We make industrial robots and sell them through dealers who build them into cells for machine tending and handling. They need a floor-mounted six-axis arm for our existing control cabinet.

1. Payload: 30 kg, its centre of mass up to 150 mm from the flange's centre in any direction, plus 35 kg of equipment on the arm near the elbow.
2. Reach: 2,033 mm from the base axis to the wrist's centre.
3. Ranges and speeds:
   - A1: ±185°, 128°/s
   - A2: −135° to +35° (0° is level and forward), 102°/s
   - A3: −120° to +158°, 128°/s
   - A4: ±350°, 260°/s
   - A5: ±119°, 245°/s
   - A6: ±350°, 322°/s
4. Repeatability within ±0.1 mm.
5. At most 750 kg. Dealers set it down with a fork-lift truck.
6. With the wrist straight, the last 500 mm behind the tool face must enter an opening 300 mm square.
7. Our bedplate has six M20 threads in three pairs. Each pair is 80 mm apart and centred 303 mm from the base axis, 120° from the next. Two 20 mm pins stand midway in two of the pairs. The tool face follows ISO 9409-1-100-6-M8.
8. The cabinet takes 400 V three-phase, 7.3 kVA, and connects by one heavy plug of size 24 B and one M23 data plug.
9. Coolant and grinding dust: joints, motors and electrical connections to IP65.
10. A dealer's technician must be able to exchange the wrist, renew worn drive parts in it and re-zero every axis on site.
11. 600 a year, at a factory cost below 18,000 dollars without the cabinet.

We have turning, milling, gear cutting, sheet-metal work, welding, painting and assembly. Contract suppliers cover iron and light-alloy founding, die casting, forging, moulding, heat treatment, electronics, gearboxes, motors, bearings and cables.

# The design

**What the stretched arm asks**

The reach sets the chain. With 350 mm from A1 to A2, an 850 mm link, a 145 mm elbow offset and an 820 mm forearm, it is 350 + 850 + √(820² + 145²) = 2,033 mm.

A2 has the hardest job. I estimate that link, arm, wrist and payload at full stretch ask 2,650 Nm of it, to be confirmed once castings are weighed. Equipment at the elbow adds 35 × 9.81 × 0.85 = 292 Nm, and the payload's offset 30 × 9.81 × 0.15 = 44 Nm. That makes about 2,990 Nm. The payload asks 30 × 9.81 × (0.17 + 0.15) = 94 Nm of A4 and A5, and 44 Nm of A6.

**One link, on one side**

A link that forks round both joints is stiffer, but the A2 motor ends 320 mm left of the centre plane and the reducer's output lies 180 mm right of it. Such a fork would have to straddle 500 mm. A single link bolted to both outputs avoids that, and leaves the motors free to come out sideways.

The link is a hollow box with 11 mm walls. At its waist, about 234 × 182 mm, A2's full peak of 7,400 Nm gives roughly 13 MPa. Even tripled at a hole, that stays under the 60 MPa or so that sand-cast A356-T6 bears in fatigue. Casting and stiffness set the wall, not strength.

**Three main joints from one gearbox size**

Repeatability rules out ordinary planetary gearboxes: 3 arcminutes of backlash on A1 would let the wrist move 2,033 × 0.00087 = 1.8 mm. I buy cycloidal reducers with built-in tilting bearings.

With a motor of 27 Nm at standstill and 80% efficiency, A2 holds 0.8 × 169.6 × 27 = 3,660 Nm against 2,990. It therefore needs no counterbalancer to hold the arm, which saves cost and mass. A1 gives 3,020 Nm and A3 3,050 Nm. A3 needs far less, but one reducer frame and one motor for three joints buy better at 600 a year. The price is extra mass at the elbow.

Eighteen M10 and six M12 screws hold each hub. At grade 12.9 their friction carries (18 × 51 kN × 0.108 m + 6 × 74 kN × 0.086 m) × 0.12 = 16 kNm, over twice the peak, so no dowels are needed. An M10 head would press on the light alloy with 51,000 / 106 = 480 MPa, so a 5 mm steel ring lies under the heads.

**Turning past half a circle**

A1 covers 370°, which a fixed stop can't allow. A lug under the column pushes a slider along a slot, 45° each way. If the arm overruns, a steel tube on the slider folds: 55 kN over 44 mm is 2.4 kJ, against an estimated 1.5 kJ in the moving arm. Both figures need a test, and the slider is renewed afterwards. A drive still pushing at its 7,400 Nm peak would add 7,400 × 0.044 / 0.186 = 1.75 kJ, too much for the tube, so the stop circuit must cut it first or the tube must grow.

The harness can't pass through the middle. The reducer's bore is 46 mm and has the pinion in it, while the hose is 54 mm. The hose lies in a loop round the pedestal instead. Its runs are 326 mm apart, so the turn has a radius of 163 mm, or 11 times the thickest lead. As it also wraps round the pedestal, the hose itself bends to 131 mm, which calls for a robot grade.

**A wrist that fits the opening**

Motors at the wrist would be simplest, but each is 120 mm square and weighs 8 kg. Three of them would add 24 × 9.81 × 0.82 = 193 Nm at A3 and block the opening. I put them behind the elbow, where they balance part of the forearm. No cable goes to the wrist, whose cheeks measure 254 mm across.

Three concentric shafts run forward. The outer tube is 48/36 mm, the middle one 34/22 mm and the inner shaft 20 mm, each with 1 mm of gap. The outer tube drives a hollow 100:1 reducer that turns the fork. The other two reach a cross axis 264 mm behind the wrist's centre through spiral mitre gears. Two 12 mm toothed belts carry on along the right cheek, one to a reducer of 80:1, the other through a third mitre pair to one of 79:1.

Gears and belts stand ahead of the reducers on purpose. A mesh's 0.1 mm of backlash at 37.5 mm radius, divided by 80, moves the tool face by 0.006 mm.

A4 holds 0.75 × 100 × 4.5 = 338 Nm, A5 252 Nm and A6 249 Nm. The inner shaft turns at 4,240 rpm. Over its 599 mm it whirls at about (π/2) × 5,170 × 0.005 / 0.599² = 113 Hz, or 6,800 rpm, so it needs no middle bearing.

**Castings for 600 a year**

The large housings have hollow, curved walls. Die-casting tools would never pay at this volume, and weldments would need many seams and then the same machining. Sand castings with cores suit, with 4 mm of stock on machined faces and draft on the bosses.

Link arm, arm housing and fork are A356, because A2 has to lift them and iron weighs 2.6 times as much. Base and column are ductile iron, as no joint lifts them. The wrist's small swivel housing is iron too. Drum, band and cable box are laser-cut sheet, rolled or folded. Shafts and pulleys are turned from C45 or 16MnCr5. The mitre gears are bought as lapped pairs, since 600 sets don't justify a spiral gear machine.

**Keeping oil, coolant and wiring apart**

Lip seals and O-rings close the oil rooms, and the belts run dry behind a gasketed cover. The junction box is welded to the drum's rear shell. A side box on its left holds the resolver board, and one on its right the terminals. The leads leave through a sealing entry. Drum and cable box are only splash guards round sheathed leads.

**Building it, and mending it at the dealer's**

Base, column, link and arm go together in that order. The wrist is built on a bench. Its cross shaft stands on an anvil while the warm belt pulley is pressed on, and only then does the bearing cap go in. Otherwise the press force would pass through a small ball bearing.

The wrist plugs into the arm's shafts by splines and comes off by 18 screws. Without its idler a cheek belt has 744 − (2 × 264 + 192) = 24 mm of slack, and needs 19 mm to pass a pulley flange. Four screws free the drum cover and bare the hose loop.

For zeroing, each axis has a gauge cartridge whose pin drops into a V-notch on the other side of the joint.

**Check against the brief**

Point 5 calls for fork-lift brackets, which the model that follows doesn't have yet, and point 8 for a power cap, which has still to be set in the controller. The robot can't be released without both.

1. Payload: met for holding, with 3,660 Nm against about 2,990 at A2, the tightest joint. Lifting at full speed and full stretch would take 2,990 × 1.78 / 0.8 = 6.7 kW from a 5 kW motor; the power cap of point 8 holds it to 6 × 0.9 = 5.4 kW. A full stroke lasts 1.7 s, or up to 2.1 s under the cap if A2 moves alone; heating is to be tested.
2. Reach: met, 2,033 mm.
3. Ranges: the stops of A1, A2, A3 and A5 stand 2 to 11° beyond them; A4 and A6 have no stops and rely on the controller's limits. At both ends of A3 the conduit bends to little more than two diameters, some 6 times its 15 mm leads, where moving leads usually ask 7.5 or more. It needs a wider path there or leads rated for that bend, and then a life test. Speeds: A3 asks 3,008 rpm of a 3,000 rpm motor, to be tested; the other motors stay within their rated speeds, but the power cap of point 8 holds A2 to about 83°/s in the heaviest lifts at full stretch, so its 102°/s is missed there. That stays open: a counterbalancer must take 2,990 − 4,320 / 1.78 = 560 Nm off A2, or the buyer must say whether the cabinet can have 7.4 / 0.82 = 9 kVA.
4. Repeatability: to be tested.
5. Mass: met on paper at 665 kg; weigh the first arm. Setting down by fork-lift truck: missed, as the brackets are still to be designed. Eight M12 threads on the column take them, at 6.5 kN / 8 = 0.8 kN each if they share evenly. As A2 stands 350 mm ahead of A1, they may not: the screws must be worked out for the centre of mass in a fixed transport pose, and the brackets must close round the forks so that the arm can't tip or slide off. They must also keep the forks clear of the conduit, which on the right crosses their way some 300 mm ahead of A1.
6. Opening: met, 256 mm of the 300 across the cheeks and their screw heads, and less in height.
7. Bedplate and tool face: met, with three pairs of holes for M20, 80 mm apart at 303 mm and 120°, and two 20 mm pin holes; six M8 threads on a 100 mm circle, a 63 mm bore and an 8 mm pin hole.
8. Supply: plugs met, with one Han 24 B and one M23 socket. Uncapped, A2 alone could take 6.7 kW before its motor's losses, and at about 90% motor efficiency 6.7 / 0.9 = 7.4 kW, which is over the 7.3 kVA before another axis moves. The controller must therefore cap the drives' combined power at 6 kW, which stays within the supply down to a power factor of 6 / 7.3 = 0.82. In the heaviest lift at full stretch that leaves A2 6,000 × 0.9 × 0.8 / 2,990 = 1.44 rad/s, or 83°/s, and less while other axes move. The cabinet's power factor is to be measured, and fast moves are to be tested under the cap.
9. IP65: to be tested. Drum and cable box are outside the claim.
10. Service: provided for by the splined wrist, belt slack and gauges; to be timed with a technician.
11. Cost: not costed, so 18,000 dollars isn't shown; castings, bought parts and our own hours must be priced before release. The shared reducers and motors, the missing counterbalancer, sand castings and bought gears serve it.

The arm housing has many heavy places for its 11 mm walls and little margin against voids. The first casting must be sectioned.

design.py (build123d, millimetres) builds the pieces and their assembly, and ends with product, the parts list, where each made piece names the folder of its shop programs. Its other words: bodies: what moves as one, the first standing still; joins: how the copies of a body hold; joints: a tree, each at 0 in the pose drawn; stops: copies that meet at the end of a range; couples: gears, screws, belts and cables; followers: pushed along until they touch; cables: drawn only; order: each copy with the way it comes from, and how far; show: about six seconds of the product at work; stands: false if it is held, hung or bolted down; mounted: what a wall, door or bench holds; pushed: stays until it is moved on; part_of: the larger machine; carries: the load of its use; yearly: how many are made in a year; spec: the ratings, loads, sizes and flows of such a product; drives: what moves each axis; tools: tool points with their payload. Part 1 of 6:

FILE: design.py
"""Six-axis industrial robot for 30 kg, reach 2033. Each link has its own frame: x forward or along it, y to the robot's left."""

import math
from functools import cache
from typing import NamedTuple

from build123d import *


# ---------------------------------------------------------------- axes
SHOULDER_OUT, SHOULDER_HIGH, LINK_LENGTH, ELBOW_OFFSET, FOREARM, FLANGE_OUT = 350, 815, 850, 145, 820, 170
POSE = {"A1": 72.5, "A2": -113.7, "A3": 87.3, "A4": -2.5, "A5": 0, "A6": 0}
LIMITS = {"A1": (-185, 185), "A2": (-135, 35), "A3": (-120, 158), "A4": (-350, 350), "A5": (-119, 119), "A6": (-350, 350)}
SPEED = {"A1": 128, "A2": 102, "A3": 128, "A4": 260, "A5": 245, "A6": 322}

# ---------------------------------------------------------------- fits
STOCK = 4  # machining stock on castings
LIGHT, PRESS, TIGHT = 0.016, 0.03, 0.06  # keyed hubs that come off for service, and the others, are ground so much under size; interference of the cap and of the swivel's trunnion
RING_FIT, ALLOY_FIT, SEAL_FIT, RUBBER_FIT = 0.012, 0.02, 0.25, 0.03  # of bearings on ground steel (k5) and in light alloy (N7); of steel-cased seals and caps; of grommets, as a share of their hole
GASKET, GASKET_GAP = 1, 0.8  # as cut, and with the screws drawn down
PLAY, EASY = 0.04, 0.12  # play of a spigot or keyed hub in a ground or bored seat; in a milled one
LEAD = 1  # lead-in chamfer of seats and spigots
PITCH = {3: 0.5, 4: 0.7, 5: 0.8, 6: 1, 8: 1.25, 10: 1.5, 12: 1.75, 16: 1.5, 20: 2.5}  # M16 is the oil plugs' fine thread
CLEAR = {3: 3.4, 4: 4.5, 5: 5.5, 6: 6.6, 8: 9, 10: 11, 12: 13.5, 20: 22}
HEAD = {3: 5.5, 4: 7, 5: 8.5, 6: 10, 8: 13, 10: 16, 12: 18, 20: 30}
ALLEN = {3: 2.5, 4: 3, 5: 4, 6: 5, 8: 6, 10: 8, 12: 10, 20: 17}
BUTTON = {3: (5.7, 2), 4: (7.6, 2.5), 5: (9.5, 3), 6: (10.5, 4), 8: (14, 5)}  # head and key
CLINCH = {4: (5.4, 7.9, 2), 5: (6.4, 8.7, 2), 6: (8.7, 11, 4)}  # self-clinching nuts: hole, body and height
SINK = {5: 10, 6: 11, 8: 15, 10: 18, 12: 20}

# ---------------------------------------------------------------- main drives, A1 to A3; heights from the reducer's output face
OUTPUT_D, CASE_D, SPIGOT_D, CASE_BOLTS_R = 250, 352, 296, 162
CASE_NECK, CASE_FLANGE, CASE_SEAT, CASE_END = 17, 55, 80, 125
OUTER_BOLTS_R, INNER_BOLTS_R, OUTER_BOLT_STEP, INNER_BOLT_STEP = 108, 86, 11.5, 17
HUB_FLOOR, HUB_RING = 25, (132, 234, 5)  # a steel ring spreads the output screws' preload over the link's light alloy, to 210 MPa at most
MOTOR_SIDE, MOTOR_LENGTH, MOTOR_PILOT, MOTOR_BOLTS_R, MOTOR_SHAFT, MOTOR_SHAFT_LENGTH = 190, 240, 180, 107.5, 38, 58  # IEC flange FF215
PINION_FACE, GEAR_PLANE = 22, 62
OUTPUT_Y, SEAT_Y, MOTOR_Y = -180, -100, 80  # A2 and A3: output face, case seat, motor seat
A1_OUTPUT_Z, A1_MOTOR_Z = 492, 628
A3_MOTOR_TURN, MOTOR_TIES_R = 26, 90

# ---------------------------------------------------------------- base
FOOT_LOBE_R, FOOT_LOBE_HALF, FOOT_WAIST_R, FOOT_RIM, FOOT_HIGH = 330, 62, 284, 22, 40
FOOT_BOLT_R, FOOT_BOLT_HALF, FOOT_POCKET_Z = 303, 40, 18
BASE_TOP = A1_OUTPUT_Z - CASE_SEAT
DRUM_R, DRUM_TOP, SHEET = 263, 362, 2
# The drum is split: a fixed rear shell, and a cover that laps over it and springs off forward under the band, to lay the A1 loop bare
DRUM_HALF, DRUM_COVER_HALF, DRUM_COVER_TOP, DRUM_COVER_SCREW_ANGLE, DRUM_COVER_SCREWS_Z = 80, 108, 350, 104, (90, 300)
DRUM_SCREW_Z, DRUM_SCREW_ANGLES = 50, (120, 240)
BAND_R, BAND_Z, BAND_SCREW_Z, BAND_SCREW_ANGLES = 275, (351, 491), 436, (-79, 0, 79)
BOX_REAR, BOX_HALF, BOX_Z = -384, 130, (60, 324)
BUTTRESS_R, BUTTRESS_HALF, BUTTRESS_TOP, BUTTRESS_WALL = 242, 32, 328, 14  # it carries the post with the A1 notch
POST_TOP, POST_PLATE, POST_STEM, POST_HEAD, POST_FOOT, POST_DOWEL = 470, 20, 40, (110, 12), (190, 56), (8, 36)  # the foot's inner end and width
DRAIN_ANGLE, DRAIN_Z, DRAIN_PORT_R, DRAIN_D, DRAIN_LENGTH, SUMP_R = 135, 320, 181, 22, 96, 134  # the A1 oil drains from a sump, through a pipe that ends outside the drum
SIDE_BOX_X, SIDE_BOX_Z, SIDE_BOX_SIZE, SIDE_LID_DEEP = -316, 218, (116, 166, 84), 27

# ---------------------------------------------------------------- rotating column
DISC_R, DISC_Z, DISC_TOP, COLUMN_WALL, WELL_D, POCKET_D = 318, 495, 510, 13, 306, 274
COLUMN_FLOOR = A1_OUTPUT_Z + HUB_FLOOR
LIFT_PAD_X, LIFT_PAD_Y, LIFT_PAD_Z, LIFT_PAD_PITCH = 60, 236, 634, 62
CABLE_BOX_X, CABLE_BOX_HALF, CABLE_BOX_TOP, CABLE_BOX_PORT = (-316, -214), 105, 604, (-270, 557)
COLUMN_LEAD_HOLE = (103, 667)
# height, front x, rear x; then the guide points of the left and of the right side, from front to rear
COLUMN_ROWS = (
    (506, 292, -290, ((290, 55), (266, 133), (223, 198), (164, 250), (90, 285), (-20, 302), (-168, 262), (-286, 110)), ((290, 55), (266, 133), (223, 198), (164, 250), (90, 285), (-20, 302), (-168, 262), (-286, 110))),
    (519, 270, -246, ((268, 52), (250, 125), (213, 188), (158, 222), (88, 244), (-18, 266), (-148, 228), (-243, 96)), ((268, 50), (245, 115), (205, 160), (155, 198), (88, 236), (-18, 258), (-146, 222), (-243, 96))),
    (538, 280, -222, ((278, 52), (258, 125), (222, 186), (165, 200), (92, 208), (-15, 246), (-140, 208), (-219, 88)), ((278, 48), (258, 100), (214, 120), (165, 148), (100, 198), (-15, 230), (-136, 196), (-219, 86))),
    (575, 325, -208, ((323, 55), (302, 135), (262, 182), (190, 189), (102, 196), (-6, 243), (-134, 202), (-205, 86)), ((323, 46), (310, 96), (255, 100), (175, 108), (110, 182), (-10, 222), (-130, 190), (-205, 82))),
    (625, 390, -192, ((388, 58), (366, 145), (325, 171), (215, 184), (108, 194), (6, 243), (-132, 204), (-189, 90)), ((388, 45), (382, 96), (330, 96), (165, 96), (105, 178), (0, 219), (-128, 190), (-189, 84))),
    (680, 463, -150, ((461, 60), (440, 148), (395, 159), (250, 177), (116, 191), (25, 240), (-116, 208), (-147, 100)), ((461, 45), (457, 96), (410, 96), (150, 96), (100, 174), (5, 216), (-118, 196), (-147, 94))),
    (745, 514, -82, ((512, 60), (497, 140), (455, 147), (290, 168), (140, 185), (60, 230), (-62, 210), (-79, 104)), ((512, 45), (509, 96), (465, 96), (145, 96), (105, 168), (30, 206), (-66, 196), (-79, 98))),
    (815, 529, 0, ((527, 60), (515, 136), (475, 141), (320, 161), (195, 176), (115, 204), (14, 196), (2, 98)), ((527, 45), (524, 96), (480, 96), (170, 96), (125, 140), (75, 178), (10, 176), (2, 90))),
    (880, 517, 96, ((515, 58), (500, 134), (462, 140), (335, 156), (245, 167), (180, 178), (110, 168), (98, 82)), ((515, 45), (512, 96), (470, 96), (230, 96), (180, 100), (145, 118), (105, 122), (98, 60))),
    (935, 483, 192, ((481, 55), (462, 132), (432, 140), (350, 150), (295, 157), (255, 160), (212, 147), (194, 68)), ((481, 45), (477, 96), (445, 96), (330, 96), (270, 96), (232, 96), (199, 96), (194, 48))),
    (970, 440, 256, ((438, 50), (417, 118), (396, 135), (355, 142), (325, 143), (303, 140), (280, 120), (258, 55)), ((438, 45), (432, 94), (410, 96), (360, 96), (320, 96), (290, 96), (264, 94), (258, 45))),
    (988, 397, 302, ((395, 28), (383, 62), (370, 76), (352, 82), (338, 80), (328, 73), (317, 58), (304, 28)), ((395, 35), (388, 75), (375, 88), (355, 90), (338, 90), (324, 87), (312, 75), (304, 35))),
    (993, 366, 334, ((365, 10), (361, 22), (357, 28), (351, 30), (346, 29), (342, 26), (339, 20), (335, 10)), ((365, 18), (362, 40), (358, 50), (352, 52), (346, 52), (342, 49), (338, 40), (335, 18))))
A2_BUFFER_R, A2_BUFFER_ANGLE, A2_BUFFER_SIZE, A2_BRACKET_THICK = 202, -49, (42, 42), 25
A2_BLOCK, A2_BLOCK_Y = (177, 237, 80), -158  # inner and outer radius, and lower end; it bears the A2 gauge's notch and the rear buffer
# The rear buffer lies along the lug's path: it touches that circle at A2_REAR_ANGLE
A2_REAR_BUFFER_R, A2_REAR_BUFFER_Y, A2_REAR_ANGLE, A2_REAR_SEAT, A2_REAR_DRAFT, A2_REAR_BUFFER_SIZE, A2_REAR_STOP = 207, -130, 164, 30, 0.02, (55, 55), -137
RIBS, RIB_Y, RIB_ARC = (((178, 652), (150, 610)), ((266, 593), (234, 546))), -125, (240, 223, 249)  # ends of two pads for a range monitor; radius, from and to of the rib between them

# ---------------------------------------------------------------- link arm; depths are measured to the right
LINK_INSIDE, LINK_PARTING, LINK_WALL, HUB_POCKET_D, LINK_HOSE_Y = 165, 195, 11, (256, 246), -290
# place along it, half width, depth of the outer face
LINK_ROWS = ((-166, 10, 222), (-160, 45, 234), (-141, 87, 248), (-106, 127, 266), (-57, 156, 292), (0, 167, 319), (65, 163, 338), (130, 152, 349), (250, 137, 354), (450, 123, 352), (610, 117, 347),
             (700, 124, 341), (780, 141, 323), (850, 146, 298), (898, 135, 275), (940, 109, 255), (970, 74, 240), (986, 38, 231), (991, 10, 221))
LINK_PADS, LINK_PAD_PITCH = ((222, 359), (640, 352)), 34
STOP_LUG_Y, STOP_LUG_WALL, A3_LUG_Y, A3_BUFFER_X, A3_BUFFER_Y, A3_LUG_HALF = -114, 22, -108, 648, -135, 46
RANGE_FLANGES, RANGE_FLANGE_R, RANGE_HOLES_R, RANGE_HOLES = ((-149, -87), (141, 167)), 192, 180, (-144, -97, 154)  # for cams that narrow the range of A2

# ---------------------------------------------------------------- arm housing
TUBE_D, ARM_FLAT, ARM_REAR, ARM_FRONT, ARM_WALL = 184, 76, -222, 395, 11
# place along it, lowest point of the web under the tube
ARM_ROWS = ((-212, -66), (-150, -100), (-80, -132), (0, -148), (90, -142), (165, -106), (250, -33), (315, 28), (352, 62))
# place along it, left face, underside and top of the lug for the left motor
LUG_ROWS = ((-227, 198, 74, 228), (-170, 198, 80, 228), (-125, 194, 92, 227), (-80, 166, 130, 222), (-25, 110, 156, 215), (30, 60, 166, 200))
ARM_HOSE, ARM_ACCESSORY = (236, 76), ((308, 169), (337, 118))
TOP_LUGS_X = (-196, 160)
WRIST_MOTOR_SIDE, WRIST_MOTOR_LENGTH, WRIST_MOTOR_PILOT, WRIST_MOTOR_BOLTS_R, WRIST_MOTOR_SHAFT, WRIST_MOTOR_SHAFT_LENGTH = 120, 188, 110, 65, 19, 40  # IEC flange FF130; IEC 60072 shaft with a key of 6 x 6
A4_BELT_SPAN, A5_BELT_SPAN = 128, 144
WRIST_MOTORS = {"A4": (A4_BELT_SPAN, ELBOW_OFFSET), "A5": (0, ELBOW_OFFSET - A5_BELT_SPAN), "A6": (0, ELBOW_OFFSET)}
BELT_PLUG = (-166, 158)

# ---------------------------------------------------------------- wrist; x from the wrist centre
NECK_X, A4_CASE_D, FORK_REAR, FORK_FLANGE = (ARM_FRONT - FOREARM, -386), 180, -331, 8
CROSS_X, THROAT_X, GAP_Y, LEFT_CHEEK_Y = -264, -135, (-76, 102), 128
CHEEK_X, CHEEK_HALF, CHEEK_CORNER, CHEEK_Y, COVER_Y, COVER_WALL = (-313, 70), 66, 40, -92, -126, 5
COVER_SCREWS = ((59, 0), *((x, side * z) for x, z in ((36, 43), (-20, 55), (-92, 55), (-164, 55), (-236, 55), (-299, 33)) for side in (1, -1)))
COVER_PLUG_X = -66
# place along it, left face; half height at the middle, at two thirds and at the left face
FORK_ROWS = ((-326, 74, 74, 60, 32), (-300, 75, 75, 63, 48), (-210, 77, 76, 65, 53), (-170, 91, 77, 69, 59), (-105, 123, 78, 75, 68), (-70, 128, 78, 76, 70), (0, 128, 75, 73, 70),
             (28, 128, 69, 67, 64), (50, 128, 54, 52, 50), (65, 127, 33, 32, 30), (72, 122, 9, 8, 7))
SWIVEL_D, SWIVEL_FRONT, SWIVEL_LEFT, SWIVEL_RIGHT = 148, 82, 70, -60
CAP_D, CAP_Y, ROUND_COVER_D = 64, 77, 108


# ---------------------------------------------------------------- insides
FOOT_PAD, LOBES, HARNESS_X, GROMMET_HOLE, CONDUIT_D = 4, (0, 120, 240), -245, 54, 46
STOOL_D, STOOL_BOLTS_R, STOOL_FLANGE, STOOL_TOP, STOOL_RING, STOOL_FILLER = 286, 135, 14, 28, 246, (0, -107)
CRANK_R, RING_PINS, OUTPUT_RINGS = 60, 60, (130, 233)  # O-rings inside and outside the output's screws
STAGES = {"A1": (2, 18, 42), "A2": (1.5, 21, 59), "A3": (2, 18, 42)}  # module, teeth of the pinion and of the cranks' gears
MAIN_RATIOS = {axis: 1 + RING_PINS * crank / pinion for axis, (_, pinion, crank) in STAGES.items()}
A4_RATIO, A5_RATIO, A6_RATIO = 100, 80, 79
PINION_AT = OUTPUT_Y + GEAR_PLANE - MOTOR_Y  # from the motor's flange
BULKHEAD_X, ARM_SEAT_D, REAR_WALL, REAR_BOSS, MOTOR_WAY, MOTOR_RING = (-118, -100), 140, 19, 28, 88, 95  # bosses keep the motors' screw holes blind; an O-ring seals each motor's way
A4_TUBE_X, A5_TUBE_X, A6_SHAFT_X = (-142, FOREARM - 338), (-172, FOREARM - 347), (-158, FOREARM - 379)
A4_SEAT, A5_SEAT, A6_SEAT, NEEDLE_D, NEEDLE_WIDTH = 45, 30, 15, 21, 12
NEEDLE_SEAT, A4_FIT, A5_FIT, A6_FIT = NEEDLE_D - 0.02, A4_SEAT + RING_FIT, A5_SEAT + RING_FIT, A6_SEAT + RING_FIT  # N6, and k5
A5_TUBE_D, A5_TUBE_BORE, A6_SHAFT_D = 34, 22, 20
SPLINE_MODULE, SPLINE_PLAY, SPLINE_RELIEF = 0.7, 0.06, 10
A5_SPLINE, A6_SPLINE, MOTOR_SPLINE = (40, 85, 103), (19, 117, 133), (19, -82, -66)  # teeth, from and to; from the mitre gears' apex and from the motor's flange
SOCKET_DEEP, SOCKET_TEETH, SHAFT_SPRING = 24, 22, (8, 10, 12)  # of the A6 shaft's splined ends; its spring, as fitted
RETAINER, RETAINER_BOLTS_R = (63, 87, 2), 38.5  # the plate that holds the tubes' bearing in the bulkhead
BELT_PITCH, BELT_WIDTH, BELT_LINE, BELT_BACK, REAR_TEETH, CHEEK_TEETH = 8, 12, 0.69, 2.4, 28, 24  # HTD 8M
PULLEY_FACE, PULLEY_FLANGE, PULLEY_RECESS, FLANGE_OVER = 13, 1.5, (48, 1.2), {REAR_TEETH: 7, CHEEK_TEETH: 5}
GROOVE_DEEP, GROOVE_ROOT, GROOVE_FLARE, GROOVE_TIP = 3.6, 2.65, 9, 0.95  # ISO 13050 H8M: depth, bottom radius, flare of each flank and tip radius
A4_BELT_X, A5_BELT_X, A6_BELT_OUT, A5_BELT_OUT = -152, -172, 84, 102  # where the pulleys' teeth begin
BELT_SHIFT = 3  # the A4 and A5 motors slide so far each way in oblong seats; a lever through the belt windows tensions their belts
# A plain idler on an eccentric bears on the back of each cheek belt, and sets its path from 739 to 747. Without it the belt of 744 has 24 of slack, and needs 19 to pass a flange
IDLER_X, IDLER_Z, IDLER_D, IDLER_THROW, IDLER_FLATS = -192, 16.5, 62, 4, 27
CLIP_GROOVE, IDLER_GROOVE, END_WASHER, MOTOR_WASHER = (14.3, 1.1), (23.9, 1.3), (5.5, 18, 2), (8.4, 16, 1.6)  # DIN 471 for shafts of 15 and 25; DIN 440 for M5; ISO 7089 for M8
MITRE_MODULE, SPIRAL, SMALL_MITRE, LARGE_MITRE = 2.5, 35, (20, 9, 22, 36), (30, 10, 37, 51)  # teeth, face, front and back from the apex
MITRE_BACKLASH, SHIM, MESH_LEAD = 0.05, 1, 360  # off each gear's teeth; a DIN 988 shim behind each gear is chosen to set its mesh to 0.1
SLEEVE_NOSE, PINION_HEAD, PINION_HEAD_Z = 25, 42, (34, 48)  # the seats of the gears on the hollow shafts
TRUNNION_D, TRUNNION_OUT, TRUNNION_RING, TRAY_Y = 70, (44, 79), (66.8, 50, 52.8), -81
SLEEVE_HUB, SLEEVE_SEAL, INNER_SEAL, NEEDLE_SEAL = 35, 60, (24, 5), 3  # the seals that keep the wrist's oil from the belts, and the grease in the rearmost needle bush
COVER_RELIEF, COVER_NOSE, COVER_RING = 0.5, (24, -26), (20.8, -23.6, -20.8)  # the round cover stands clear of the A5 output, so that its screws clamp the cheek; an O-ring shuts the output's bore
SMALL_KEY, LOW_KEY, MOTOR_KEY = (5, 5, 3), (6, 4, 2.5), (6, 6, 3.5)  # DIN 6885: width, height, depth in the shaft
KEY_LENGTH, LONG_KEY = 12, 32  # in pressed hubs, and in the reducers' sliding eccentrics
CARRIER_D, CARRIER_BOLTS_R, FORK_PILOT, FORK_BOLTS_R, NECK_BOLTS_R, A4_CARRIER_D, A4_BOLTS_R = 116, 51.5, 130, 83, 81, 124, 50
WRIST_CASE_BOLTS_R, WRIST_CASE_FLANGE, WRIST_PILOT, WRIST_OUTPUT, WRIST_NOSE, A6_CASE_TURN = 68, 26, 112, 32, 44, 11.25
TOOL_BOLTS_R, TOOL_BORE, TOOL_RIM, TOOL_PIN = 50, 63, 125, 8  # ISO 9409-1-100-6-M8
BEARINGS = {"6002": (15, 32, 9), "6004": (20, 42, 12), "6805": (25, 37, 7), "6006": (30, 55, 13), "3906": (30, 47, 13), "6906": (30, 47, 9), "6909": (45, 68, 12), "6814": (70, 90, 10), "main": (230, 282, 14), "A4": (116, 146, 12), "wrist": (92, 112, 10)}
BOARD_SIZE, BOARD_HOLES, BOARD_SHIFT, BOARD_HIGH = (80, 110, 1.6), (35, 50), 4, 68
SHELL_WALL, SHELL_STOCK, EAR_Y, EAR_THICK = 5, 3, 93, 8  # the side boxes and their lids
BASE_EARTH, BOX_EARTH, LINK_EARTH, LOCK_WASHER = (-226, -84, 42), (-350, 70, BOX_Z[0]), (40, OUTPUT_Y - HUB_FLOOR, 0), (6.4, 11, 0.7)  # earth screws, and the serrated washers that bite through the paint
NUT_HIGH, PLAIN_WASHER = 5.2, (6.4, 12, 1.6)  # ISO 4032 and ISO 7089 for M6
# The A1 loop: 13 leads fill 63% of a corrugated hose of 54 / 48. Its turn has a radius of 163, 11 times the thickest lead, and rolls half as far as the column swings
LOOP_D, LOOP_R, LOOP_Z, LOOP_RUNS = 54, 222, (72, 398), 230  # both runs together, in degrees; at the stops 13 are left below, or 30 above
DRUM_CLIP, COLUMN_CLIP, SHELF = (220, 76), 203, (165, 55, 192, 3)  # angle and height; angle; middle, half angle, inner radius and thickness of the shelf under the upper run
# The trailing stop of A1: a lug under the column takes a slider along to the end of its slot, so that the column can pass 180 each way
# An overrun there folds the slider's tube, at about 55 kN over 44 mm: 2400 J against the 1500 J of the stretched arm at full speed. The column's underside keeps the slider from tipping, and the stop is then renewed
STOP_R, STOP_BAND, STOP_PLATE, STOP_SLOT, STOP_PLAY, STOP_TRAVEL = 186, (153, 210, 74), 20, 17, 0.5, 45  # the band: inside, outside, half angle
SLIDER, SLIDER_SCREWS_ANGLE, CRUSH_TUBE, A1_BUFFER_SIZE = (171, 203, 9, 36), 5, (30, 2.5, 64), (30, 6, 10)  # inside, outside, half angle, height; diameter, wall, length; diameter, height, plug
STRIKER, STRIKER_Z = (173, 212, 17, 32), 461  # inside, outside, and its half width at each: its faces meet the tube squarely at half its stroke

# ---------------------------------------------------------------- fittings
CABLE_BOX_FOOT, CONDUIT_PORT, BRANCH_PORT, BRANCH_HOLE, HARNESS_HOLE, HARNESS_SEAT = 518, (-283, 551), (-237, 578), 37, 60, 514
CLAMP_AT, CLAMP_HIGH, CLAMP_PITCH = (0, -280, 514), 34, 56
HOLDER_TURN, HOLDER_Y, STOP_BLOCK_Y = 36, -138, -152  # a bracket on the A3 stop block carries the holder that leads the conduit square into the arm
CLIP_AT, CLIP_REACH, CLIP_HIGH = (149, 84, 80), 13, 2.2  # a clip's screw and its foot lie so far beyond its hose
A1_GAUGE_ANGLE, A1_GAUGE_R, A2_GAUGE_ANGLE, A2_GAUGE_R, A2_GAUGE_Y, A3_GAUGE_ANGLE, A3_GAUGE_R, A3_GAUGE_Y, A4_GAUGE_ANGLE = 136, 318, 85, 204, -200, -95, 190, -66, -25
A2_MASTERED, A3_MASTERED = -90, 90  # where the pins meet their notches; that of A1 meets its post at -44, those of the wrist at 0
GAUGE, WRIST_GAUGE = (76, 26, 56, 6), (40, 20, 28, 4)  # length, width, screw pitch, screw
A5_GAUGE_ANGLE, A5_GAUGE_Y, SWIVEL_GAUGE_R, A6_GAUGE_X = 135, 48, 76, 60  # each pin points at its axis; that of A5 slants up and back, so that the dial gauge clears the fork
GAUGE_PIN, NOTCH = 5, 3  # a dial gauge in the cartridge follows the pin to the bottom of a V-notch on the joint's other link
A4_COLLAR, WRIST_NOTCH = (66, 70), (37, -22, 360 - A5_GAUGE_ANGLE)  # radii of the A4 case's notched collar; radius, height and angle of the notch on a wrist reducer's carrier
SWIVEL_HOLES, FORK_PLUGS, FORK_RECESS, FORK_SLOT = (76, 73, 22.5), (-286, 75.5, 23), (-198, -57), (-242, -86)
A5_BUFFER_Z, SWIVEL_SCREW = 56, (SWIVEL_HOLES[0], 1 - SWIVEL_HOLES[1], 0)
PLATE_SIZE, PLATE_WINDOW, PLATE_SCREWS, PLATE_FOAM = (200, 240, 3), (150, 190), (88, 108), (3, 2)  # its gasket as cut, and with the screws drawn down
ENTRY_ANGLE, ENTRY_Z, ENTRY_D, ENTRY_SPREAD = 194, 124, 68, 1.3  # the leads leave the junction box through one seal in the drum, spread so much wider than in their hose
RATING_PLATE_SIZE = (90, 66, 0.5)
A3_BUFFER_SIZE, A5_BUFFER_SIZE = (36, 28), (20, 10)
HOSE_D, BRANCH_D, MAIN_LEAD_D, POWER_LEAD_D, SIGNAL_LEAD_D, EARTH_LEAD_D = 38, 34, 15, 11, 8, 6  # thin sleeves round bundles of 34 and 30; leads of 4 and of 1.5 mm2 with their brake pairs
# Each lead: its diameter, and its place in the loop's hose and in the branch or conduit, as radius and angle.
BRANCH_LEADS = ((MAIN_LEAD_D, (10.5, 30), (7.5, 0)), (MAIN_LEAD_D, (10.5, 150), (7.5, 180)), (SIGNAL_LEAD_D, (19.5, 61), (10, 270)), (SIGNAL_LEAD_D, (19.5, 119), (10, 90)))
ARM_LEADS = ((MAIN_LEAD_D, (10.5, 270), (0, 0)), *((POWER_LEAD_D, (14.6, a), (13.5, b)) for a, b in ((90, 90), (210, 180), (330, 315))),
             *((SIGNAL_LEAD_D, (19.5, a), (13.5, b)) for a, b in ((181, 135), (239, 225), (301, 270), (359, 0))), (EARTH_LEAD_D, (0, 0), (13.5, 45)))
BASE_LEAD = (21, 30)  # the base frame's earth wire passes the drum's seal beside them
ENTRY_LEADS = [*(lead[:2] for lead in (*BRANCH_LEADS, *ARM_LEADS)), (EARTH_LEAD_D, BASE_LEAD)]
POWER_PLUG, SIGNAL_PLUG, SOCKET_HIGH, SOCKET_NOSE, PLUG_END = 23, 17, 22, 16, 88

X, Y, Z, NX, NY, NZ = (1, 0, 0), (0, 1, 0), (0, 0, 1), (-1, 0, 0), (0, -1, 0), (0, 0, -1)


# ================================================================ ways of drawing
def polar(r, angle):
    return r * math.cos(math.radians(angle)), r * math.sin(math.radians(angle))


def circle_of(r, count, first=0):
    return [polar(r, first + 360 * k / count) for k in range(count)]


def facing(way, at=(0, 0, 0)):
    """The plane through a point that faces that way."""
    return Plane(at, x_dir=Y if abs(way[0]) > 0.99 else X if abs(way[0]) < 1e-9 else Vector(way).cross(Vector(Z if abs(way[2]) < 1e-9 else Y)), z_dir=way)


def on_x(x, points, y=0, z=0):
    return [(x, y + u, z + v) for u, v in points]


def on_y(y, points, x=0, z=0):
    return [(x + u, y, z + v) for u, v in points]


def on_z(z, points, x=0, y=0):
    return [(x + u, y + v, z) for u, v in points]


def outline(points, plane=Plane.XY):
    """A sketch through corners (u, v) or (u, v, radius)."""
    turn = sum(a[0] * b[1] - a[1] * b[0] for a, b in zip(points, [*points[1:], points[0]]))
    with BuildSketch(plane) as sketch:
        Polygon(*[p[:2] for p in (points if turn > 0 else points[::-1])], align=None)
        for p in points:
            if len(p) > 2:
                fillet(sketch.vertices().sort_by_distance((p[0], p[1], 0))[0], p[2])
    return sketch.sketch


def spin(profile, way=Z, at=(0, 0, 0), mode=Mode.ADD):
    """Revolves corners (radius, height) about an axis."""
    plane = facing(way, at)
    seam = plane.x_dir.rotate(Axis((0, 0, 0), way), 37)
    return revolve(outline(profile, Plane(at, x_dir=seam, z_dir=seam.cross(plane.z_dir))), Axis(at, way), mode=mode)


def rod(d, start, end, way=Z, at=(0, 0, 0), mode=Mode.ADD, bore=0):
    return spin([(bore / 2, start), (d / 2, start), (d / 2, end), (bore / 2, end)], way, at, mode)


def prism(points, start, end, way=Z, mode=Mode.ADD, taper=0):
    """Extrudes corners from start to end along X (corners y, z), Y (corners x, z) or Z (corners x, y)."""
    plane = {X: Plane.YZ.offset(start), Y: Plane.XZ.offset(-start), Z: Plane.XY.offset(start)}[way]
    return extrude(outline(points, plane), abs(end - start), dir=Vector(way) * math.copysign(1, end - start), taper=taper, mode=mode)


def rectangle(u0, u1, v0, v1, radius=0):
    return [(u, v, radius) if radius else (u, v) for u, v in ((u0, v0), (u1, v0), (u1, v1), (u0, v1))]


def turned_by(points, angle, u=0, v=0):
    c, s = polar(1, angle)
    return [(u + p[0] * c - p[1] * s, v + p[0] * s + p[1] * c, *p[2:]) for p in points]


def sector(inner, outer, half, radius):
    """Corners of a part of a ring about +x, with rounded ends."""
    arc = half - math.degrees((radius + 1) / inner)
    end = lambda r, side: (*polar(r / polar(1, half - arc)[0], side * half), radius)
    return [end(outer, -1), (outer / polar(1, arc)[0], 0, outer), end(outer, 1), end(inner, 1), (inner / polar(1, arc)[0], 0, inner), end(inner, -1)]


def frustum(root, tip, start, end, way, mode=Mode.ADD):
    """A drafted boss between two outlines."""
    planes = [{X: Plane.YZ.offset(h), Y: Plane.XZ.offset(-h), Z: Plane.XY.offset(h)}[way] for h in (start, end)]
    return loft([outline(root, planes[0]), outline(tip, planes[1])], ruled=True, mode=mode)


def even(rows, count):
    """Rows at even steps, on curves that pass through the given ones and never overshoot them."""
    steps = [math.hypot(b[0] - a[0], max(abs(v - u) for u, v in zip(a[1:], b[1:]))) for a, b in zip(rows, rows[1:])]
    rates = [[(v - u) / h for u, v in zip(a, b)] for a, b, h in zip(rows, rows[1:], steps)]
    slopes = [rates[0], *([2 * p * q / (p + q) if p * q > 0 else 0 for p, q in zip(a, b)] for a, b in zip(rates, rates[1:])), rates[-1]]
    out = []
    for i in range(count):
        s, k = i * sum(steps) / (count - 1), 0
        while k < len(steps) - 1 and s > steps[k]:
            s, k = s - steps[k], k + 1
        t, h = s / steps[k], steps[k]
        out.append([(1 + 2 * t) * (1 - t) ** 2 * a + t * (1 - t) ** 2 * h * p + t * t * (3 - 2 * t) * b + t * t * (t - 1) * h * q for a, b, p, q in zip(rows[k], rows[k + 1], slopes[k], slopes[k + 1])])
    return out


def guided(points):
    """A smooth curve from the first point to the last, drawn toward the others."""
    through = [points[0], *((a + b * 4 + c) / 6 for a, b, c in zip(points, points[1:], points[2:])), points[-1]]
    return Edge.make_spline(through, [points[1] - points[0], points[-1] - points[-2]], parameters=list(range(len(points))), scale=False)


def skin(sections, count):
    """A smooth solid. Each section is two runs of guide points in space, one on each side of the parting, with the same ends."""
    split = len(sections[0][0])
    axis = next(i for i in range(3) if len({p[i] for p in sections[0][0]}) == 1)
    wires = []
    for row in even([[one[0][axis], *(v for p in (*one, *other) for v in p)] for one, other in sections], count):
        points = [Vector(*row[k:k + 3]) for k in range(1, len(row), 3)]
        wires.append(Wire([guided(points[:split]), guided(points[split:][::-1])]))
    return Solid.make_loft(wires)


# ================================================================ machined features, shared with the programs
class Cut(NamedTuple):
    """One operation. at: points on the finished face; way: toward the tool; over: metal that stands above that face.
    face, bore, seat (a fit) and spigot clear the ring between inner and d; slot, keyway and notch run between two points."""
    name: str
    kind: str
    way: tuple
    at: list
    d: float
    depth: float = 0
    inner: float = 0
    over: float = 0


def cut_profile(cut):
    r, ri, top, low = cut.d / 2, cut.inner / 2, cut.over, -cut.depth
    if cut.kind == "tap":
        core, floor = (cut.d - PITCH[cut.d]) / 2, low - 3 * PITCH[cut.d]
        return [(0, top), (r, top), (r, low), (core, low), (core, floor), (0, floor - core * 0.364)]
    if cut.kind in ("drill", "ream"):
        return [(0, top), (r, top), (r, low), (0, low - r * 0.364)]
    if cut.kind == "seat":
        return [(ri, top + 0.5), (r + LEAD, top + 0.5), (r + LEAD, 0), (r, -LEAD), (r, low), (ri, low)]
    if cut.kind == "spigot":
        return [(ri - LEAD, top + 0.5), (r, top + 0.5), (r, low), (ri, low), (ri, -LEAD), (ri - LEAD, 0)]
    return [(ri, top), (r, top), (r, low), (ri, low)]


def machine(cuts):
    """Takes the listed features out of the piece that is being built."""
    for cut in cuts:
        if cut.kind in ("slot", "keyway"):
            tools = []
            for a, b in zip(cut.at[::2], cut.at[1::2]):
                a, b = Vector(a), Vector(b)
                with BuildSketch(Plane((a + b) / 2 + Vector(cut.way) * cut.over, x_dir=b - a, z_dir=cut.way)) as slot:
                    SlotCenterToCenter((b - a).length, cut.d)
                tools.append(extrude(slot.sketch, -cut.depth - cut.over, mode=Mode.PRIVATE))
        elif cut.kind == "notch":
            a, b = (Vector(at) for at in cut.at)
            vee = outline([(-cut.d, cut.d / 2), (0, -cut.d / 2), (cut.d, cut.d / 2)], Plane(a, x_dir=Vector(cut.way).cross(b - a), z_dir=b - a))
            tools = [extrude(vee, (b - a).length, dir=b - a, mode=Mode.PRIVATE)]
        else:
            tool = spin(cut_profile(cut), cut.way, mode=Mode.PRIVATE)
            tools = [Pos(*p) * tool for p in cut.at]
        add([s for t in tools for s in t.solids()], mode=Mode.SUBTRACT)


# ================================================================ hole patterns
SHOULDER = (SHOULDER_OUT, 0, SHOULDER_HIGH)
FOOT_BOLTS = [p for angle in LOBES for p in turned_by([(FOOT_BOLT_R, -FOOT_BOLT_HALF), (FOOT_BOLT_R, FOOT_BOLT_HALF)], angle)]
CASE_BOLTS = circle_of(CASE_BOLTS_R, 24, 7.5)
OUTER_BOLTS = [polar(OUTER_BOLTS_R, angle + (k - 2.5) * OUTER_BOLT_STEP) for angle in LOBES for k in range(6)]
INNER_BOLTS = [polar(INNER_BOLTS_R, angle + (k - 0.5) * INNER_BOLT_STEP) for angle in LOBES for k in range(2)]
MOTOR_BOLTS, WRIST_MOTOR_BOLTS = circle_of(MOTOR_BOLTS_R, 4, 45), circle_of(WRIST_MOTOR_BOLTS_R, 4, 45)
STOOL_BOLTS = circle_of(STOOL_BOLTS_R, 8, 22.5)
BRACKET_BOLTS = [polar(CASE_BOLTS_R, angle) for angle in (-52.5, -67.5, -82.5)]
NECK_BOLTS, A4_BOLTS, CARRIER_BOLTS = circle_of(NECK_BOLTS_R, 10, 18), circle_of(A4_BOLTS_R, 8, 22.5), circle_of(CARRIER_BOLTS_R, 4, 45)
FORK_BOLTS = [polar(FORK_BOLTS_R, 15 * k - 127.5) for k in range(18)]
WRIST_CASE_BOLTS = circle_of(WRIST_CASE_BOLTS_R, 16)
WRIST_OUTER_BOLTS = [polar(42, angle + step) for angle in LOBES for step in (-30, 0, 30)]
WRIST_INNER_BOLTS = [polar(28, angle + step) for angle in LOBES for step in (-17, 17)]
A1_GAUGE = (*polar(A1_GAUGE_R, A1_GAUGE_ANGLE), DISC_TOP + 2)
A2_GAUGE, A3_GAUGE = polar(A2_GAUGE_R, A2_GAUGE_ANGLE), polar(A3_GAUGE_R, A3_GAUGE_ANGLE)
STOP_BOLTS, HOSE_BRACKET_BOLTS = [p for p in CASE_BOLTS if p[0] > polar(CASE_BOLTS_R, STOP_BAND[2])[0]], [(239.5, -13), (239.5, 13)]
BRACKET_R = 252
RATING_PLATE_AT = Plane((188, 188.5, 664), x_dir=(-0.992, 0.128, 0), z_dir=(0.128, 0.992, 0.03)).location
CORNERS = ((1, 1), (-1, 1), (-1, -1), (1, -1))
LID_SCREWS = [(u * (SIDE_BOX_SIZE[0] / 2 - 9), v * (SIDE_BOX_SIZE[1] / 2 - 9)) for u, v in CORNERS]
BOARD_SCREWS = [(u * BOARD_HOLES[0], v * BOARD_HOLES[1]) for u, v in CORNERS]
PLATE_BOLTS = [(u * PLATE_SCREWS[0], v * PLATE_SCREWS[1]) for u in (-1, 0, 1) for v in (-1, 0, 1) if u or v]
POST_BOLTS, POST_DOWELS, POST_SLOT = [(-205, 0), (-229, 0)], [(-217, -19), (-217, 19)], 1  # the second dowel stands in a slot, so much longer than wide
DRUM_COVER_SCREWS = [(side * DRUM_COVER_SCREW_ANGLE, z) for side in (1, -1) for z in DRUM_COVER_SCREWS_Z]
SIDE_PORT, PORT_LEADS = (0, -53, 38), sorted([(0, 0), *circle_of(10.5, 6, 10)])  # place and size of a side box's cable entry, and places of the seven leads in it
HOLDER_BOLTS = [(-53, side * 12) for side in (1, -1)]  # from the conduit's middle
EAR_BOLTS = [(0, side * EAR_Y) for side in (1, -1)]
RETAINER_BOLTS = circle_of(RETAINER_BOLTS_R, 4, 45)
KEEPERS = [(0, side * 44) for side in (1, -1)]  # screws whose washers clamp the rear trunnion's flange
POWER_SOCKET, DATA_SOCKET, EARTH_SCREW = (-35, 10), (45, 50), (45, -60)  # on the connector plate
POWER_SOCKET_BOLTS = [(POWER_SOCKET[0] + u * 16, POWER_SOCKET[1] + v * 65) for u, v in CORNERS]  # Han 24 B
CABLE_BOX_BOLTS = [(CABLE_BOX_X[1] + 14, side * 70) for side in (1, -1)]
BAND_JOINT, BAND_BOLTS_Z, BAND_FLANGE, BAND_FLANGE_Z, BAND_FLAT = 150, (414, 444), 25, 378, 4


def pulley_d(teeth):
    return teeth * BELT_PITCH / math.pi - 2 * BELT_LINE


def flange_d(teeth):
    return round(pulley_d(teeth) + FLANGE_OVER[teeth])


BELT_EDGE = (PULLEY_FACE - BELT_WIDTH) / 2
IDLER_AT = (IDLER_X, 1 - A6_BELT_OUT, IDLER_Z)


def pair(pitch, angle, u=0, v=0):
    """Two points across the direction of the angle."""
    return turned_by([(0, -pitch / 2), (0, pitch / 2)], angle, u, v)


def beside(at, along, pitch):
    """Two points, one on each side of a point."""
    return [tuple(Vector(at) + Vector(along) * side * pitch / 2) for side in (-1, 1)]


def radial(angle, plane="xy"):
    u, v = polar(1, angle)
    return {"xy": (u, v, 0), "xz": (u, 0, v), "yz": (0, u, v)}[plane]


A5_GAUGE_WAY, A6_OUTPUT_TURN = radial(A5_GAUGE_ANGLE, "xz"), 270 - WRIST_NOTCH[2]  # each wrist reducer's notch faces its pin at 0
A5_GAUGE_AT, A6_GAUGE_AT = tuple(Vector(A5_GAUGE_WAY) * SWIVEL_GAUGE_R + Vector(0, A5_GAUGE_Y, 0)), (A6_GAUGE_X, 0, -SWIVEL_GAUGE_R)
REAR_BUFFER_XZ = turned_by([(A2_REAR_BUFFER_R, A2_REAR_SEAT)], A2_REAR_ANGLE, SHOULDER_OUT, SHOULDER_HIGH)[0]
A2_REAR_BUFFER_AT, A2_REAR_WAY = (REAR_BUFFER_XZ[0], A2_REAR_BUFFER_Y, REAR_BUFFER_XZ[1]), tuple((Vector(radial(A2_REAR_ANGLE - 90, "xz")) + Vector(NY) * A2_REAR_DRAFT).normalized())


# ================================================================ castings: outer forms with their stock, and the rooms that cores leave


def foot_outline(inset):
    with BuildSketch() as sketch:
        with BuildLine():
            for angle in LOBES:
                a, b = turned_by([(FOOT_LOBE_R - inset, -FOOT_LOBE_HALF), (FOOT_LOBE_R - inset, FOOT_LOBE_HALF)], angle)
                Line(a, b)
                ThreePointArc(b, polar(FOOT_WAIST_R - inset, angle + 60), turned_by([a], 120)[0])
        make_face()
    return sketch.sketch


def buttress(grow):
    return rectangle(-BUTTRESS_R - grow, -140, -BUTTRESS_HALF - grow, BUTTRESS_HALF + grow, 8)

@cache
def base_form():
    with BuildPart() as form:
        loft([Pos(0, 0, FOOT_PAD) * foot_outline(0), Pos(0, 0, FOOT_HIGH + STOCK) * foot_outline(2)], ruled=True)
        spin([(DRUM_R + 6, FOOT_HIGH + STOCK), (DRUM_R + 11, FOOT_HIGH - 2), (350, FOOT_RIM - 3), (350, 60), (DRUM_R + 6, 60)], mode=Mode.SUBTRACT)
        spin([(0, 30), (DRUM_R - 18, 30), (DRUM_R - 18, FOOT_HIGH + 1), (190, FOOT_HIGH + 6, 22), (CASE_D / 2 + 1, BASE_TOP + STOCK), (0, BASE_TOP + STOCK)])  # pedestal
        for x, y in FOOT_BOLTS:
            spin([(0, -STOCK), (23, -STOCK), (24.5, FOOT_PAD + 1), (0, FOOT_PAD + 1)], Z, (x, y, 0))
        for angle in LOBES:  # lugs that centre the drum, outside the loop's bed
            frustum(turned_by(rectangle(248, DRUM_R + 2, -15, 15, 5), angle), turned_by(rectangle(249, DRUM_R + 1, -14, 14, 5), angle), 30, DRUM_SCREW_Z + 8, Z)
        frustum(buttress(6), buttress(0), 30, BUTTRESS_TOP + STOCK, Z)
    return form.part


@cache
def base_rooms():
    """The hollow under the oil pan, and the oil pan."""
    with BuildPart() as under:
        spin([(0, -40), (260, -40), (259, 24, 8), (177, 24, 8), (167, 336, 20), (0, 336)])
        for angle in LOBES:  # the lobes stay solid
            prism(turned_by(rectangle(172, 300, -FOOT_LOBE_HALF, FOOT_LOBE_HALF, 12), angle), FOOT_PAD, 40, Z, Mode.SUBTRACT)
        frustum(buttress(6 - BUTTRESS_WALL), buttress(-BUTTRESS_WALL), 10, BUTTRESS_TOP - 28, Z)
        prism(turned_by(rectangle(SUMP_R - 30, 200, -30, 30, 28), DRAIN_ANGLE), DRAIN_Z - 23, 340, Z, Mode.SUBTRACT)
    with BuildPart() as pan:
        spin([(0, 352), (152, 352, 10), (152, BASE_TOP - 22), (SPIGOT_D / 2 - STOCK, BASE_TOP - 16), (SPIGOT_D / 2 - STOCK, BASE_TOP + 40), (0, BASE_TOP + 40)])
        spin([(0, DRAIN_Z - 10), (16, DRAIN_Z - 10, 3), (17, 365), (0, 365)], Z, (*polar(SUMP_R, DRAIN_ANGLE), 0))
    return under.part, pan.part


def column_section(z, front, rear, left, right, wall=0):
    """With wall: the section of the room inside. The front and rear walls slope, so they take more."""
    runs = []
    for side, guides in ((1, left), (-1, right)):
        run = [(front, 0), *guides, (rear, 0)]
        around = [(run[1][0], -run[1][1]), *run, (run[-2][0], -run[-2][1])]
        ways = [(Vector(*b) - Vector(*a)).normalized() + (Vector(*c) - Vector(*b)).normalized() for a, b, c in zip(around, around[1:], around[2:])]
        runs.append([(x - 1.6 * wall * w.normalized().Y, side * (y + wall * w.normalized().X), z) for (x, y), w in zip(run, ways)])
    return runs


@cache
def column_form():
    rear, front = CABLE_BOX_X
    with BuildPart() as form:
        add(skin([column_section(*row) for row in COLUMN_ROWS], 30))
        spin([(0, A1_OUTPUT_Z - 5 - STOCK), (140, A1_OUTPUT_Z - 5 - STOCK), (150, DISC_Z), (235, DISC_Z), (238, A1_OUTPUT_Z - STOCK), (280, A1_OUTPUT_Z - STOCK), (283, DISC_Z), (DISC_R, DISC_Z + 1, 4), (DISC_R, DISC_TOP - 1, 6), (250, DISC_TOP + 3), (0, DISC_TOP + 3)])
        prism([(-200, -116), (rear - 6, -108, 10), (rear - 10, 0), (rear - 6, 108), (-268, 204, 12), (-215, 262, 12), (-170, 220)], DISC_Z + 1.5, DISC_TOP + 1, Z)  # shelf for the cable box and the A1 gauge
        prism([(-150, -104), (front + 3, -100, 8), (front + 1, 0), (front + 3, 100, 8), (-150, 104)], DISC_TOP, CABLE_BOX_TOP - SHEET + STOCK, Z)  # the cable box's ledge
        prism([(-200, -110), (rear - 2, -107, 6), (rear - 4, 0), (rear - 2, 107, 6), (-200, 110)], DISC_TOP - 2, CABLE_BOX_FOOT - 1.5, Z)
        prism(rectangle(-42, 42, CLAMP_AT[1] - 18, -215, 8), DISC_TOP - 4, CLAMP_AT[2] + STOCK, Z)  # the conduit clamp's pad
        prism(turned_by(rectangle(-16, 16, -42, 42, 6), A1_GAUGE_ANGLE, *A1_GAUGE[:2]), DISC_Z + 3, A1_GAUGE[2] + STOCK, Z)
        with Locations(RATING_PLATE_AT):
            add(frustum(rectangle(-50, 50, -38, 38, 4), rectangle(-48, 48, -36, 36, 4), -14, 0, Z, Mode.PRIVATE))
        spin([(0, SEAT_Y - STOCK), (CASE_D / 2 - 1, SEAT_Y - STOCK), (CASE_D / 2, -50), (0, -50)], Y, SHOULDER)
        for x in (LIFT_PAD_X, -LIFT_PAD_X):  # fork-lift pads
            for side in (1, -1):
                frustum(rectangle(x - 21, x + 21, LIFT_PAD_Z - 55, LIFT_PAD_Z + 55, 18), rectangle(x - 16, x + 16, LIFT_PAD_Z - 50, LIFT_PAD_Z + 50, 14), side * 172, side * (LIFT_PAD_Y + STOCK), Y)
        inner, outer, end = A2_BLOCK
        frustum(*(turned_by(rectangle(inner - grow, outer + grow, A2_REAR_SEAT - 2 - grow, end + grow, 5), A2_REAR_ANGLE, SHOULDER_OUT, SHOULDER_HIGH) for grow in (2, 0)), -85, A2_BLOCK_Y - STOCK, Y)
        bay = Plane(A2_REAR_BUFFER_AT, x_dir=radial(A2_REAR_ANGLE - 180, "xz"), z_dir=A2_REAR_WAY)  # room in the wall for the rear buffer and the lug
        extrude(outline([(-41, -45), (-26, 31, 30), (26, 31, 30), (41, -45)], bay), 110, dir=A2_REAR_WAY, mode=Mode.SUBTRACT)
        for a, b in RIBS:
            slope, length = math.degrees(math.atan2(b[1] - a[1], b[0] - a[0])), math.dist(a, b)
            frustum(*(turned_by(rectangle(-r, length + r, -r, r, r - 1), slope, *a) for r in (12, 11)), -90, RIB_Y - STOCK, Y)
        r, start, end = RIB_ARC
        frustum(*(turned_by(sector(r - half, r + half, (end - start) / 2, 2), (start + end) / 2, SHOULDER_OUT, SHOULDER_HIGH) for half in (4.5, 3.5)), -90, RIB_Y + 7, Y)
        inner, outer, narrow, wide = STRIKER
        prism([(inner, -narrow, 3), (outer, -wide, 3), (outer, wide, 3), (inner, narrow, 3)], STRIKER_Z, DISC_Z + 1, Z)  # the A1 stop lug
    return form.part


@cache
def column_rooms():
    """The well with its windows, the barrel's inside with the motor pocket, and the harness's way up from the base."""
    rows = [(COLUMN_FLOOR + STOCK, *COLUMN_ROWS[2][1:]), *COLUMN_ROWS[3:9], (905, *COLUMN_ROWS[9][1:])]
    with BuildPart() as well:
        add(skin([column_section(*row, COLUMN_WALL) for row in rows], 14))
        spin([(0, -200), (169, -200), (169, 20), (152, 70), (152, 220), (0, 220)], Y, SHOULDER, Mode.SUBTRACT)
        rod(92, -50, 110, A2_REAR_WAY, A2_REAR_BUFFER_AT, Mode.SUBTRACT)  # the wall goes round the rear buffer's bay
        rod(WELL_D, COLUMN_FLOOR + STOCK + 8, 1000)
        rod(70, 440, COLUMN_FLOOR + 20)
        x, z = COLUMN_LEAD_HOLE
        rod(46, 120, 280, Y, (x, 0, z))
        rod(56, -280, -70, Y, (x, 0, z))
        way = (polar(1, -53)[0], 0, polar(1, -53)[1])
        rod(64, -40, 22, way, (312, 20, 566))  # window under the barrel
    with BuildPart() as barrel:
        spin([(0, SEAT_Y - 50), (SPIGOT_D / 2 - STOCK, SEAT_Y - 50), (SPIGOT_D / 2 - STOCK, SEAT_Y + 16), (152, SEAT_Y + 22), (152, 15), (141, MOTOR_Y - 28, 10), (MOTOR_PILOT / 2 - STOCK, MOTOR_Y - 28), (MOTOR_PILOT / 2 - STOCK, MOTOR_Y + STOCK),
              (POCKET_D / 2 - 2, MOTOR_Y + STOCK, 6), (POCKET_D / 2 + 3, 250), (0, 250)], Y, SHOULDER)
    with BuildPart() as riser:
        spin([(0, 440), (HARNESS_HOLE / 2, 440), (HARNESS_HOLE / 2, HARNESS_SEAT), (HARNESS_HOLE / 2 + 3, HARNESS_SEAT), (HARNESS_HOLE / 2 + 3, 612), (0, 612)], Z, (HARNESS_X, 0, 0))
    return well.part, barrel.part, riser.part


def link_section(x, half, depth, wall=0):
    outer = ((1, 0), (0.98, 0.3), (0.91, 0.7), (0.78, 0.99), (0.6, 1), (0, 1.01))
    inner = ((1, 0), (0.99, 0.5), (0.95, 0.95), (0.8, 1), (0.4, 1), (0, 1))
    return [[(x, -LINK_PARTING - v * rise, u * (half - wall)) for u, v in (*shape, *((-u, v) for u, v in shape[-2::-1]))]
            for shape, rise in ((outer, depth - wall - LINK_PARTING), (inner, LINK_INSIDE + 1 + wall - LINK_PARTING))]


def stop_lug(grow):
    """An arc round the A2 axis: its head meets the front buffer, and its tail the rear one."""
    face = A2_REAR_SEAT - A2_REAR_BUFFER_SIZE[1] - 0.4 + grow
    tail = turned_by([(225 + grow, face, 5 + grow), (182 - grow, face, 3 + grow)], A2_REAR_ANGLE + A2_REAR_STOP)
    return [(179 - grow, -38.6 - grow, 3 + grow), (212 + grow, -38.6 - grow, 6 + grow), (218 + grow, 15, 200 + grow), *tail, (188 - grow, 10, 180 - grow)]


@cache
def link_form():
    with BuildPart() as form:
        add(skin([link_section(*row) for row in LINK_ROWS], 40))
        for x in (0, LINK_LENGTH):
            spin([(0, -LINK_PARTING + 6), (137, -LINK_PARTING + 6), (135, -LINK_INSIDE + STOCK), (0, -LINK_INSIDE + STOCK)], Y, (x, 0, 0))
        for x, depth in LINK_PADS:
            frustum(rectangle(x - 21, x + 21, -44, 44, 14), rectangle(x - 18, x + 18, -41, 41, 12), -depth + 14, -depth - STOCK, Y)
        for reach in (LINK_INSIDE + 3, LINK_PARTING + STOCK + 5):
            frustum(*(turned_by(rectangle(145, A2_GAUGE_R + 17 + grow, -42 - grow, 42 + grow, 8), A2_GAUGE_ANGLE) for grow in (1, 0)), -LINK_PARTING, -reach, Y)  # the gauge's lug
        for start, end in RANGE_FLANGES:
            for reach in (LINK_INSIDE + 3, LINK_PARTING + 4):
                frustum(*(turned_by(sector(145, RANGE_FLANGE_R + grow, (end - start + grow) / 2, 6), (start + end) / 2) for grow in (1, 0)), -LINK_PARTING, -reach, Y)
        flare = ((-LINK_INSIDE - 3, 9), (-LINK_INSIDE, 4.5), (-LINK_INSIDE + 3, 2.2), (-LINK_INSIDE + 8, 0.9), (STOP_LUG_Y, 0))
        loft([outline(stop_lug(grow), Plane.XZ.offset(-y)) for y, grow in flare], ruled=True)  # the A2 stop lug, blended into the wall
        frustum(rectangle(A3_BUFFER_X - 40, A3_BUFFER_X + 22, -A3_LUG_HALF - 0.8, A3_LUG_HALF + 0.8, 5), rectangle(A3_BUFFER_X - 20, A3_BUFFER_X + 20, -A3_LUG_HALF + 0.5, A3_LUG_HALF - 0.5, 5), -LINK_INSIDE - 6, A3_LUG_Y + STOCK, Y)  # A3 stop lug
    return form.part


@cache
def link_rooms():
    """One core: the two hub pockets, and the hollow between them through which the harness runs."""
    with BuildPart() as room:
        add(skin([link_section(*row, LINK_WALL) for row in LINK_ROWS[6:13]], 12))
        for x, d in zip((0, LINK_LENGTH), HUB_POCKET_D):
            rod(d + 30, -400, -150, Y, (x, 0, 0), Mode.SUBTRACT)
        frustum(rectangle(100, 250, -72, 104, 20), rectangle(100, 226, -48, 90, 12), -LINK_INSIDE - 6, -LINK_INSIDE - 1 - STOP_LUG_WALL, Y, Mode.SUBTRACT)  # a thicker wall ties the stop lug to the hub
        for x, d in zip((0, LINK_LENGTH), HUB_POCKET_D):
            floor = OUTPUT_Y - HUB_FLOOR
            spin([(0, floor + 8), (62, floor + 8), (72, floor - STOCK), (d / 2 - 2, floor - STOCK, 5), (d / 2 + 3, -420), (0, -420)], Y, (x, 0, 0))
        x, y, z = LINK_EARTH
        spin([(0, y - STOCK), (11, y - STOCK), (13, y + 10), (0, y + 10)], Y, (x, 0, z), Mode.SUBTRACT)
        rod(GROMMET_HOLE, 100, LINK_LENGTH - 100, X, (0, LINK_HOSE_Y, 0))
    return (room.part,)


def web_section(x, low, half, top):
    rise = min(105, top - low - 25)
    run = ((0, top), (0.5, top), (1, top - 4), (1, low + rise), (0.96, low + 0.55 * rise), (0.68, low + 0.18 * rise), (0.3, low + 1), (0, low))
    return [[(x, side * u * half, z) for u, z in run] for side in (1, -1)]


def lug_section(x, left, low, top, wall=0, root=20):
    left, low, top, middle = left - wall, low + wall, top - wall, (low + top) / 2
    r = min(14, (top - low) / 6)
    return [[(x, y, z) for y, z in ((left, middle), (left, edge - side * 2 * r), (left - 1, edge - side * 2), (left - 2 * r, edge - side), (root + 8, edge + side), (root, edge), (root, middle))] for side, edge in ((1, top), (-1, low))]


@cache
def arm_form():
    axis, r = (0, 0, ELBOW_OFFSET), TUBE_D / 2
    with BuildPart() as form:
        rod(TUBE_D, ARM_REAR - STOCK + 1, ARM_FRONT + STOCK, X, axis)
        add(skin([web_section(x, low, ARM_FLAT + 7 - max(x - 250, 0) / 8, 160) for x, low in ARM_ROWS], 20))
        for side in (1, -1):
            prism([(-300, side * ARM_FLAT), (352, side * ARM_FLAT, 40), (388, side * (r + 2)), (388, side * 120), (-300, side * 120)], -200, 260, Z, Mode.SUBTRACT)
        spin([(0, SEAT_Y - STOCK), (CASE_D / 2, SEAT_Y - STOCK), (CASE_D / 2, -66, 30), (156, -5), (130, ARM_FLAT - 4, 10), (0, ARM_FLAT - 4)], Y)
        add(skin([lug_section(*row) for row in LUG_ROWS], 14))
        prism(rectangle(-70, 70, WRIST_MOTORS["A5"][1] - 68, ELBOW_OFFSET + 60, 16), ARM_REAR - STOCK, ARM_REAR + 20, X)
        half = MOTOR_SIDE / 2
        frustum(turned_by(rectangle(-half - 12, half + 12, -half - 12, half + 12, 26), -A3_MOTOR_TURN), turned_by(rectangle(-half - 6, half + 6, -half - 6, half + 6, 22), -A3_MOTOR_TURN), 30, MOTOR_Y + STOCK, Y)
        for x in TOP_LUGS_X:  # lugs on the top
            for side in (1, -1):
                frustum([(x, 215), (x + 78, 222), (x + 2, 267, 3)], [(x + 1, 215), (x + 72, 222), (x + 3, 264, 3)], 0, side * 24, Y)
        frustum([(181, 6), (253, 4), (221, 42), (164, 102), (154, 94)], [(183, 10), (222, 10), (204, 46), (165, 99), (158, 93)], -ARM_FLAT + 6, STOP_BLOCK_Y, Y)  # A3 stop block
        frustum(turned_by(rectangle(140, 206, -46, 46, 8), A3_GAUGE_ANGLE), turned_by(rectangle(140, 204, -44, 44, 8), A3_GAUGE_ANGLE), -98, A3_GAUGE_Y + STOCK, Y)  # the gauge's lug
        frustum(turned_by(rectangle(-52, 52, -11, 11, 10), -A3_MOTOR_TURN, -104, -84), turned_by(rectangle(-47, 47, -7, 7, 6), -A3_MOTOR_TURN, -104, -84), 20, 74, Y)  # rib over the oil way
        spin([(0, 60), (15, 60), (13, CLIP_AT[1] + STOCK), (0, CLIP_AT[1] + STOCK)], Y, (CLIP_AT[0], 0, CLIP_AT[2]))
    return form.part
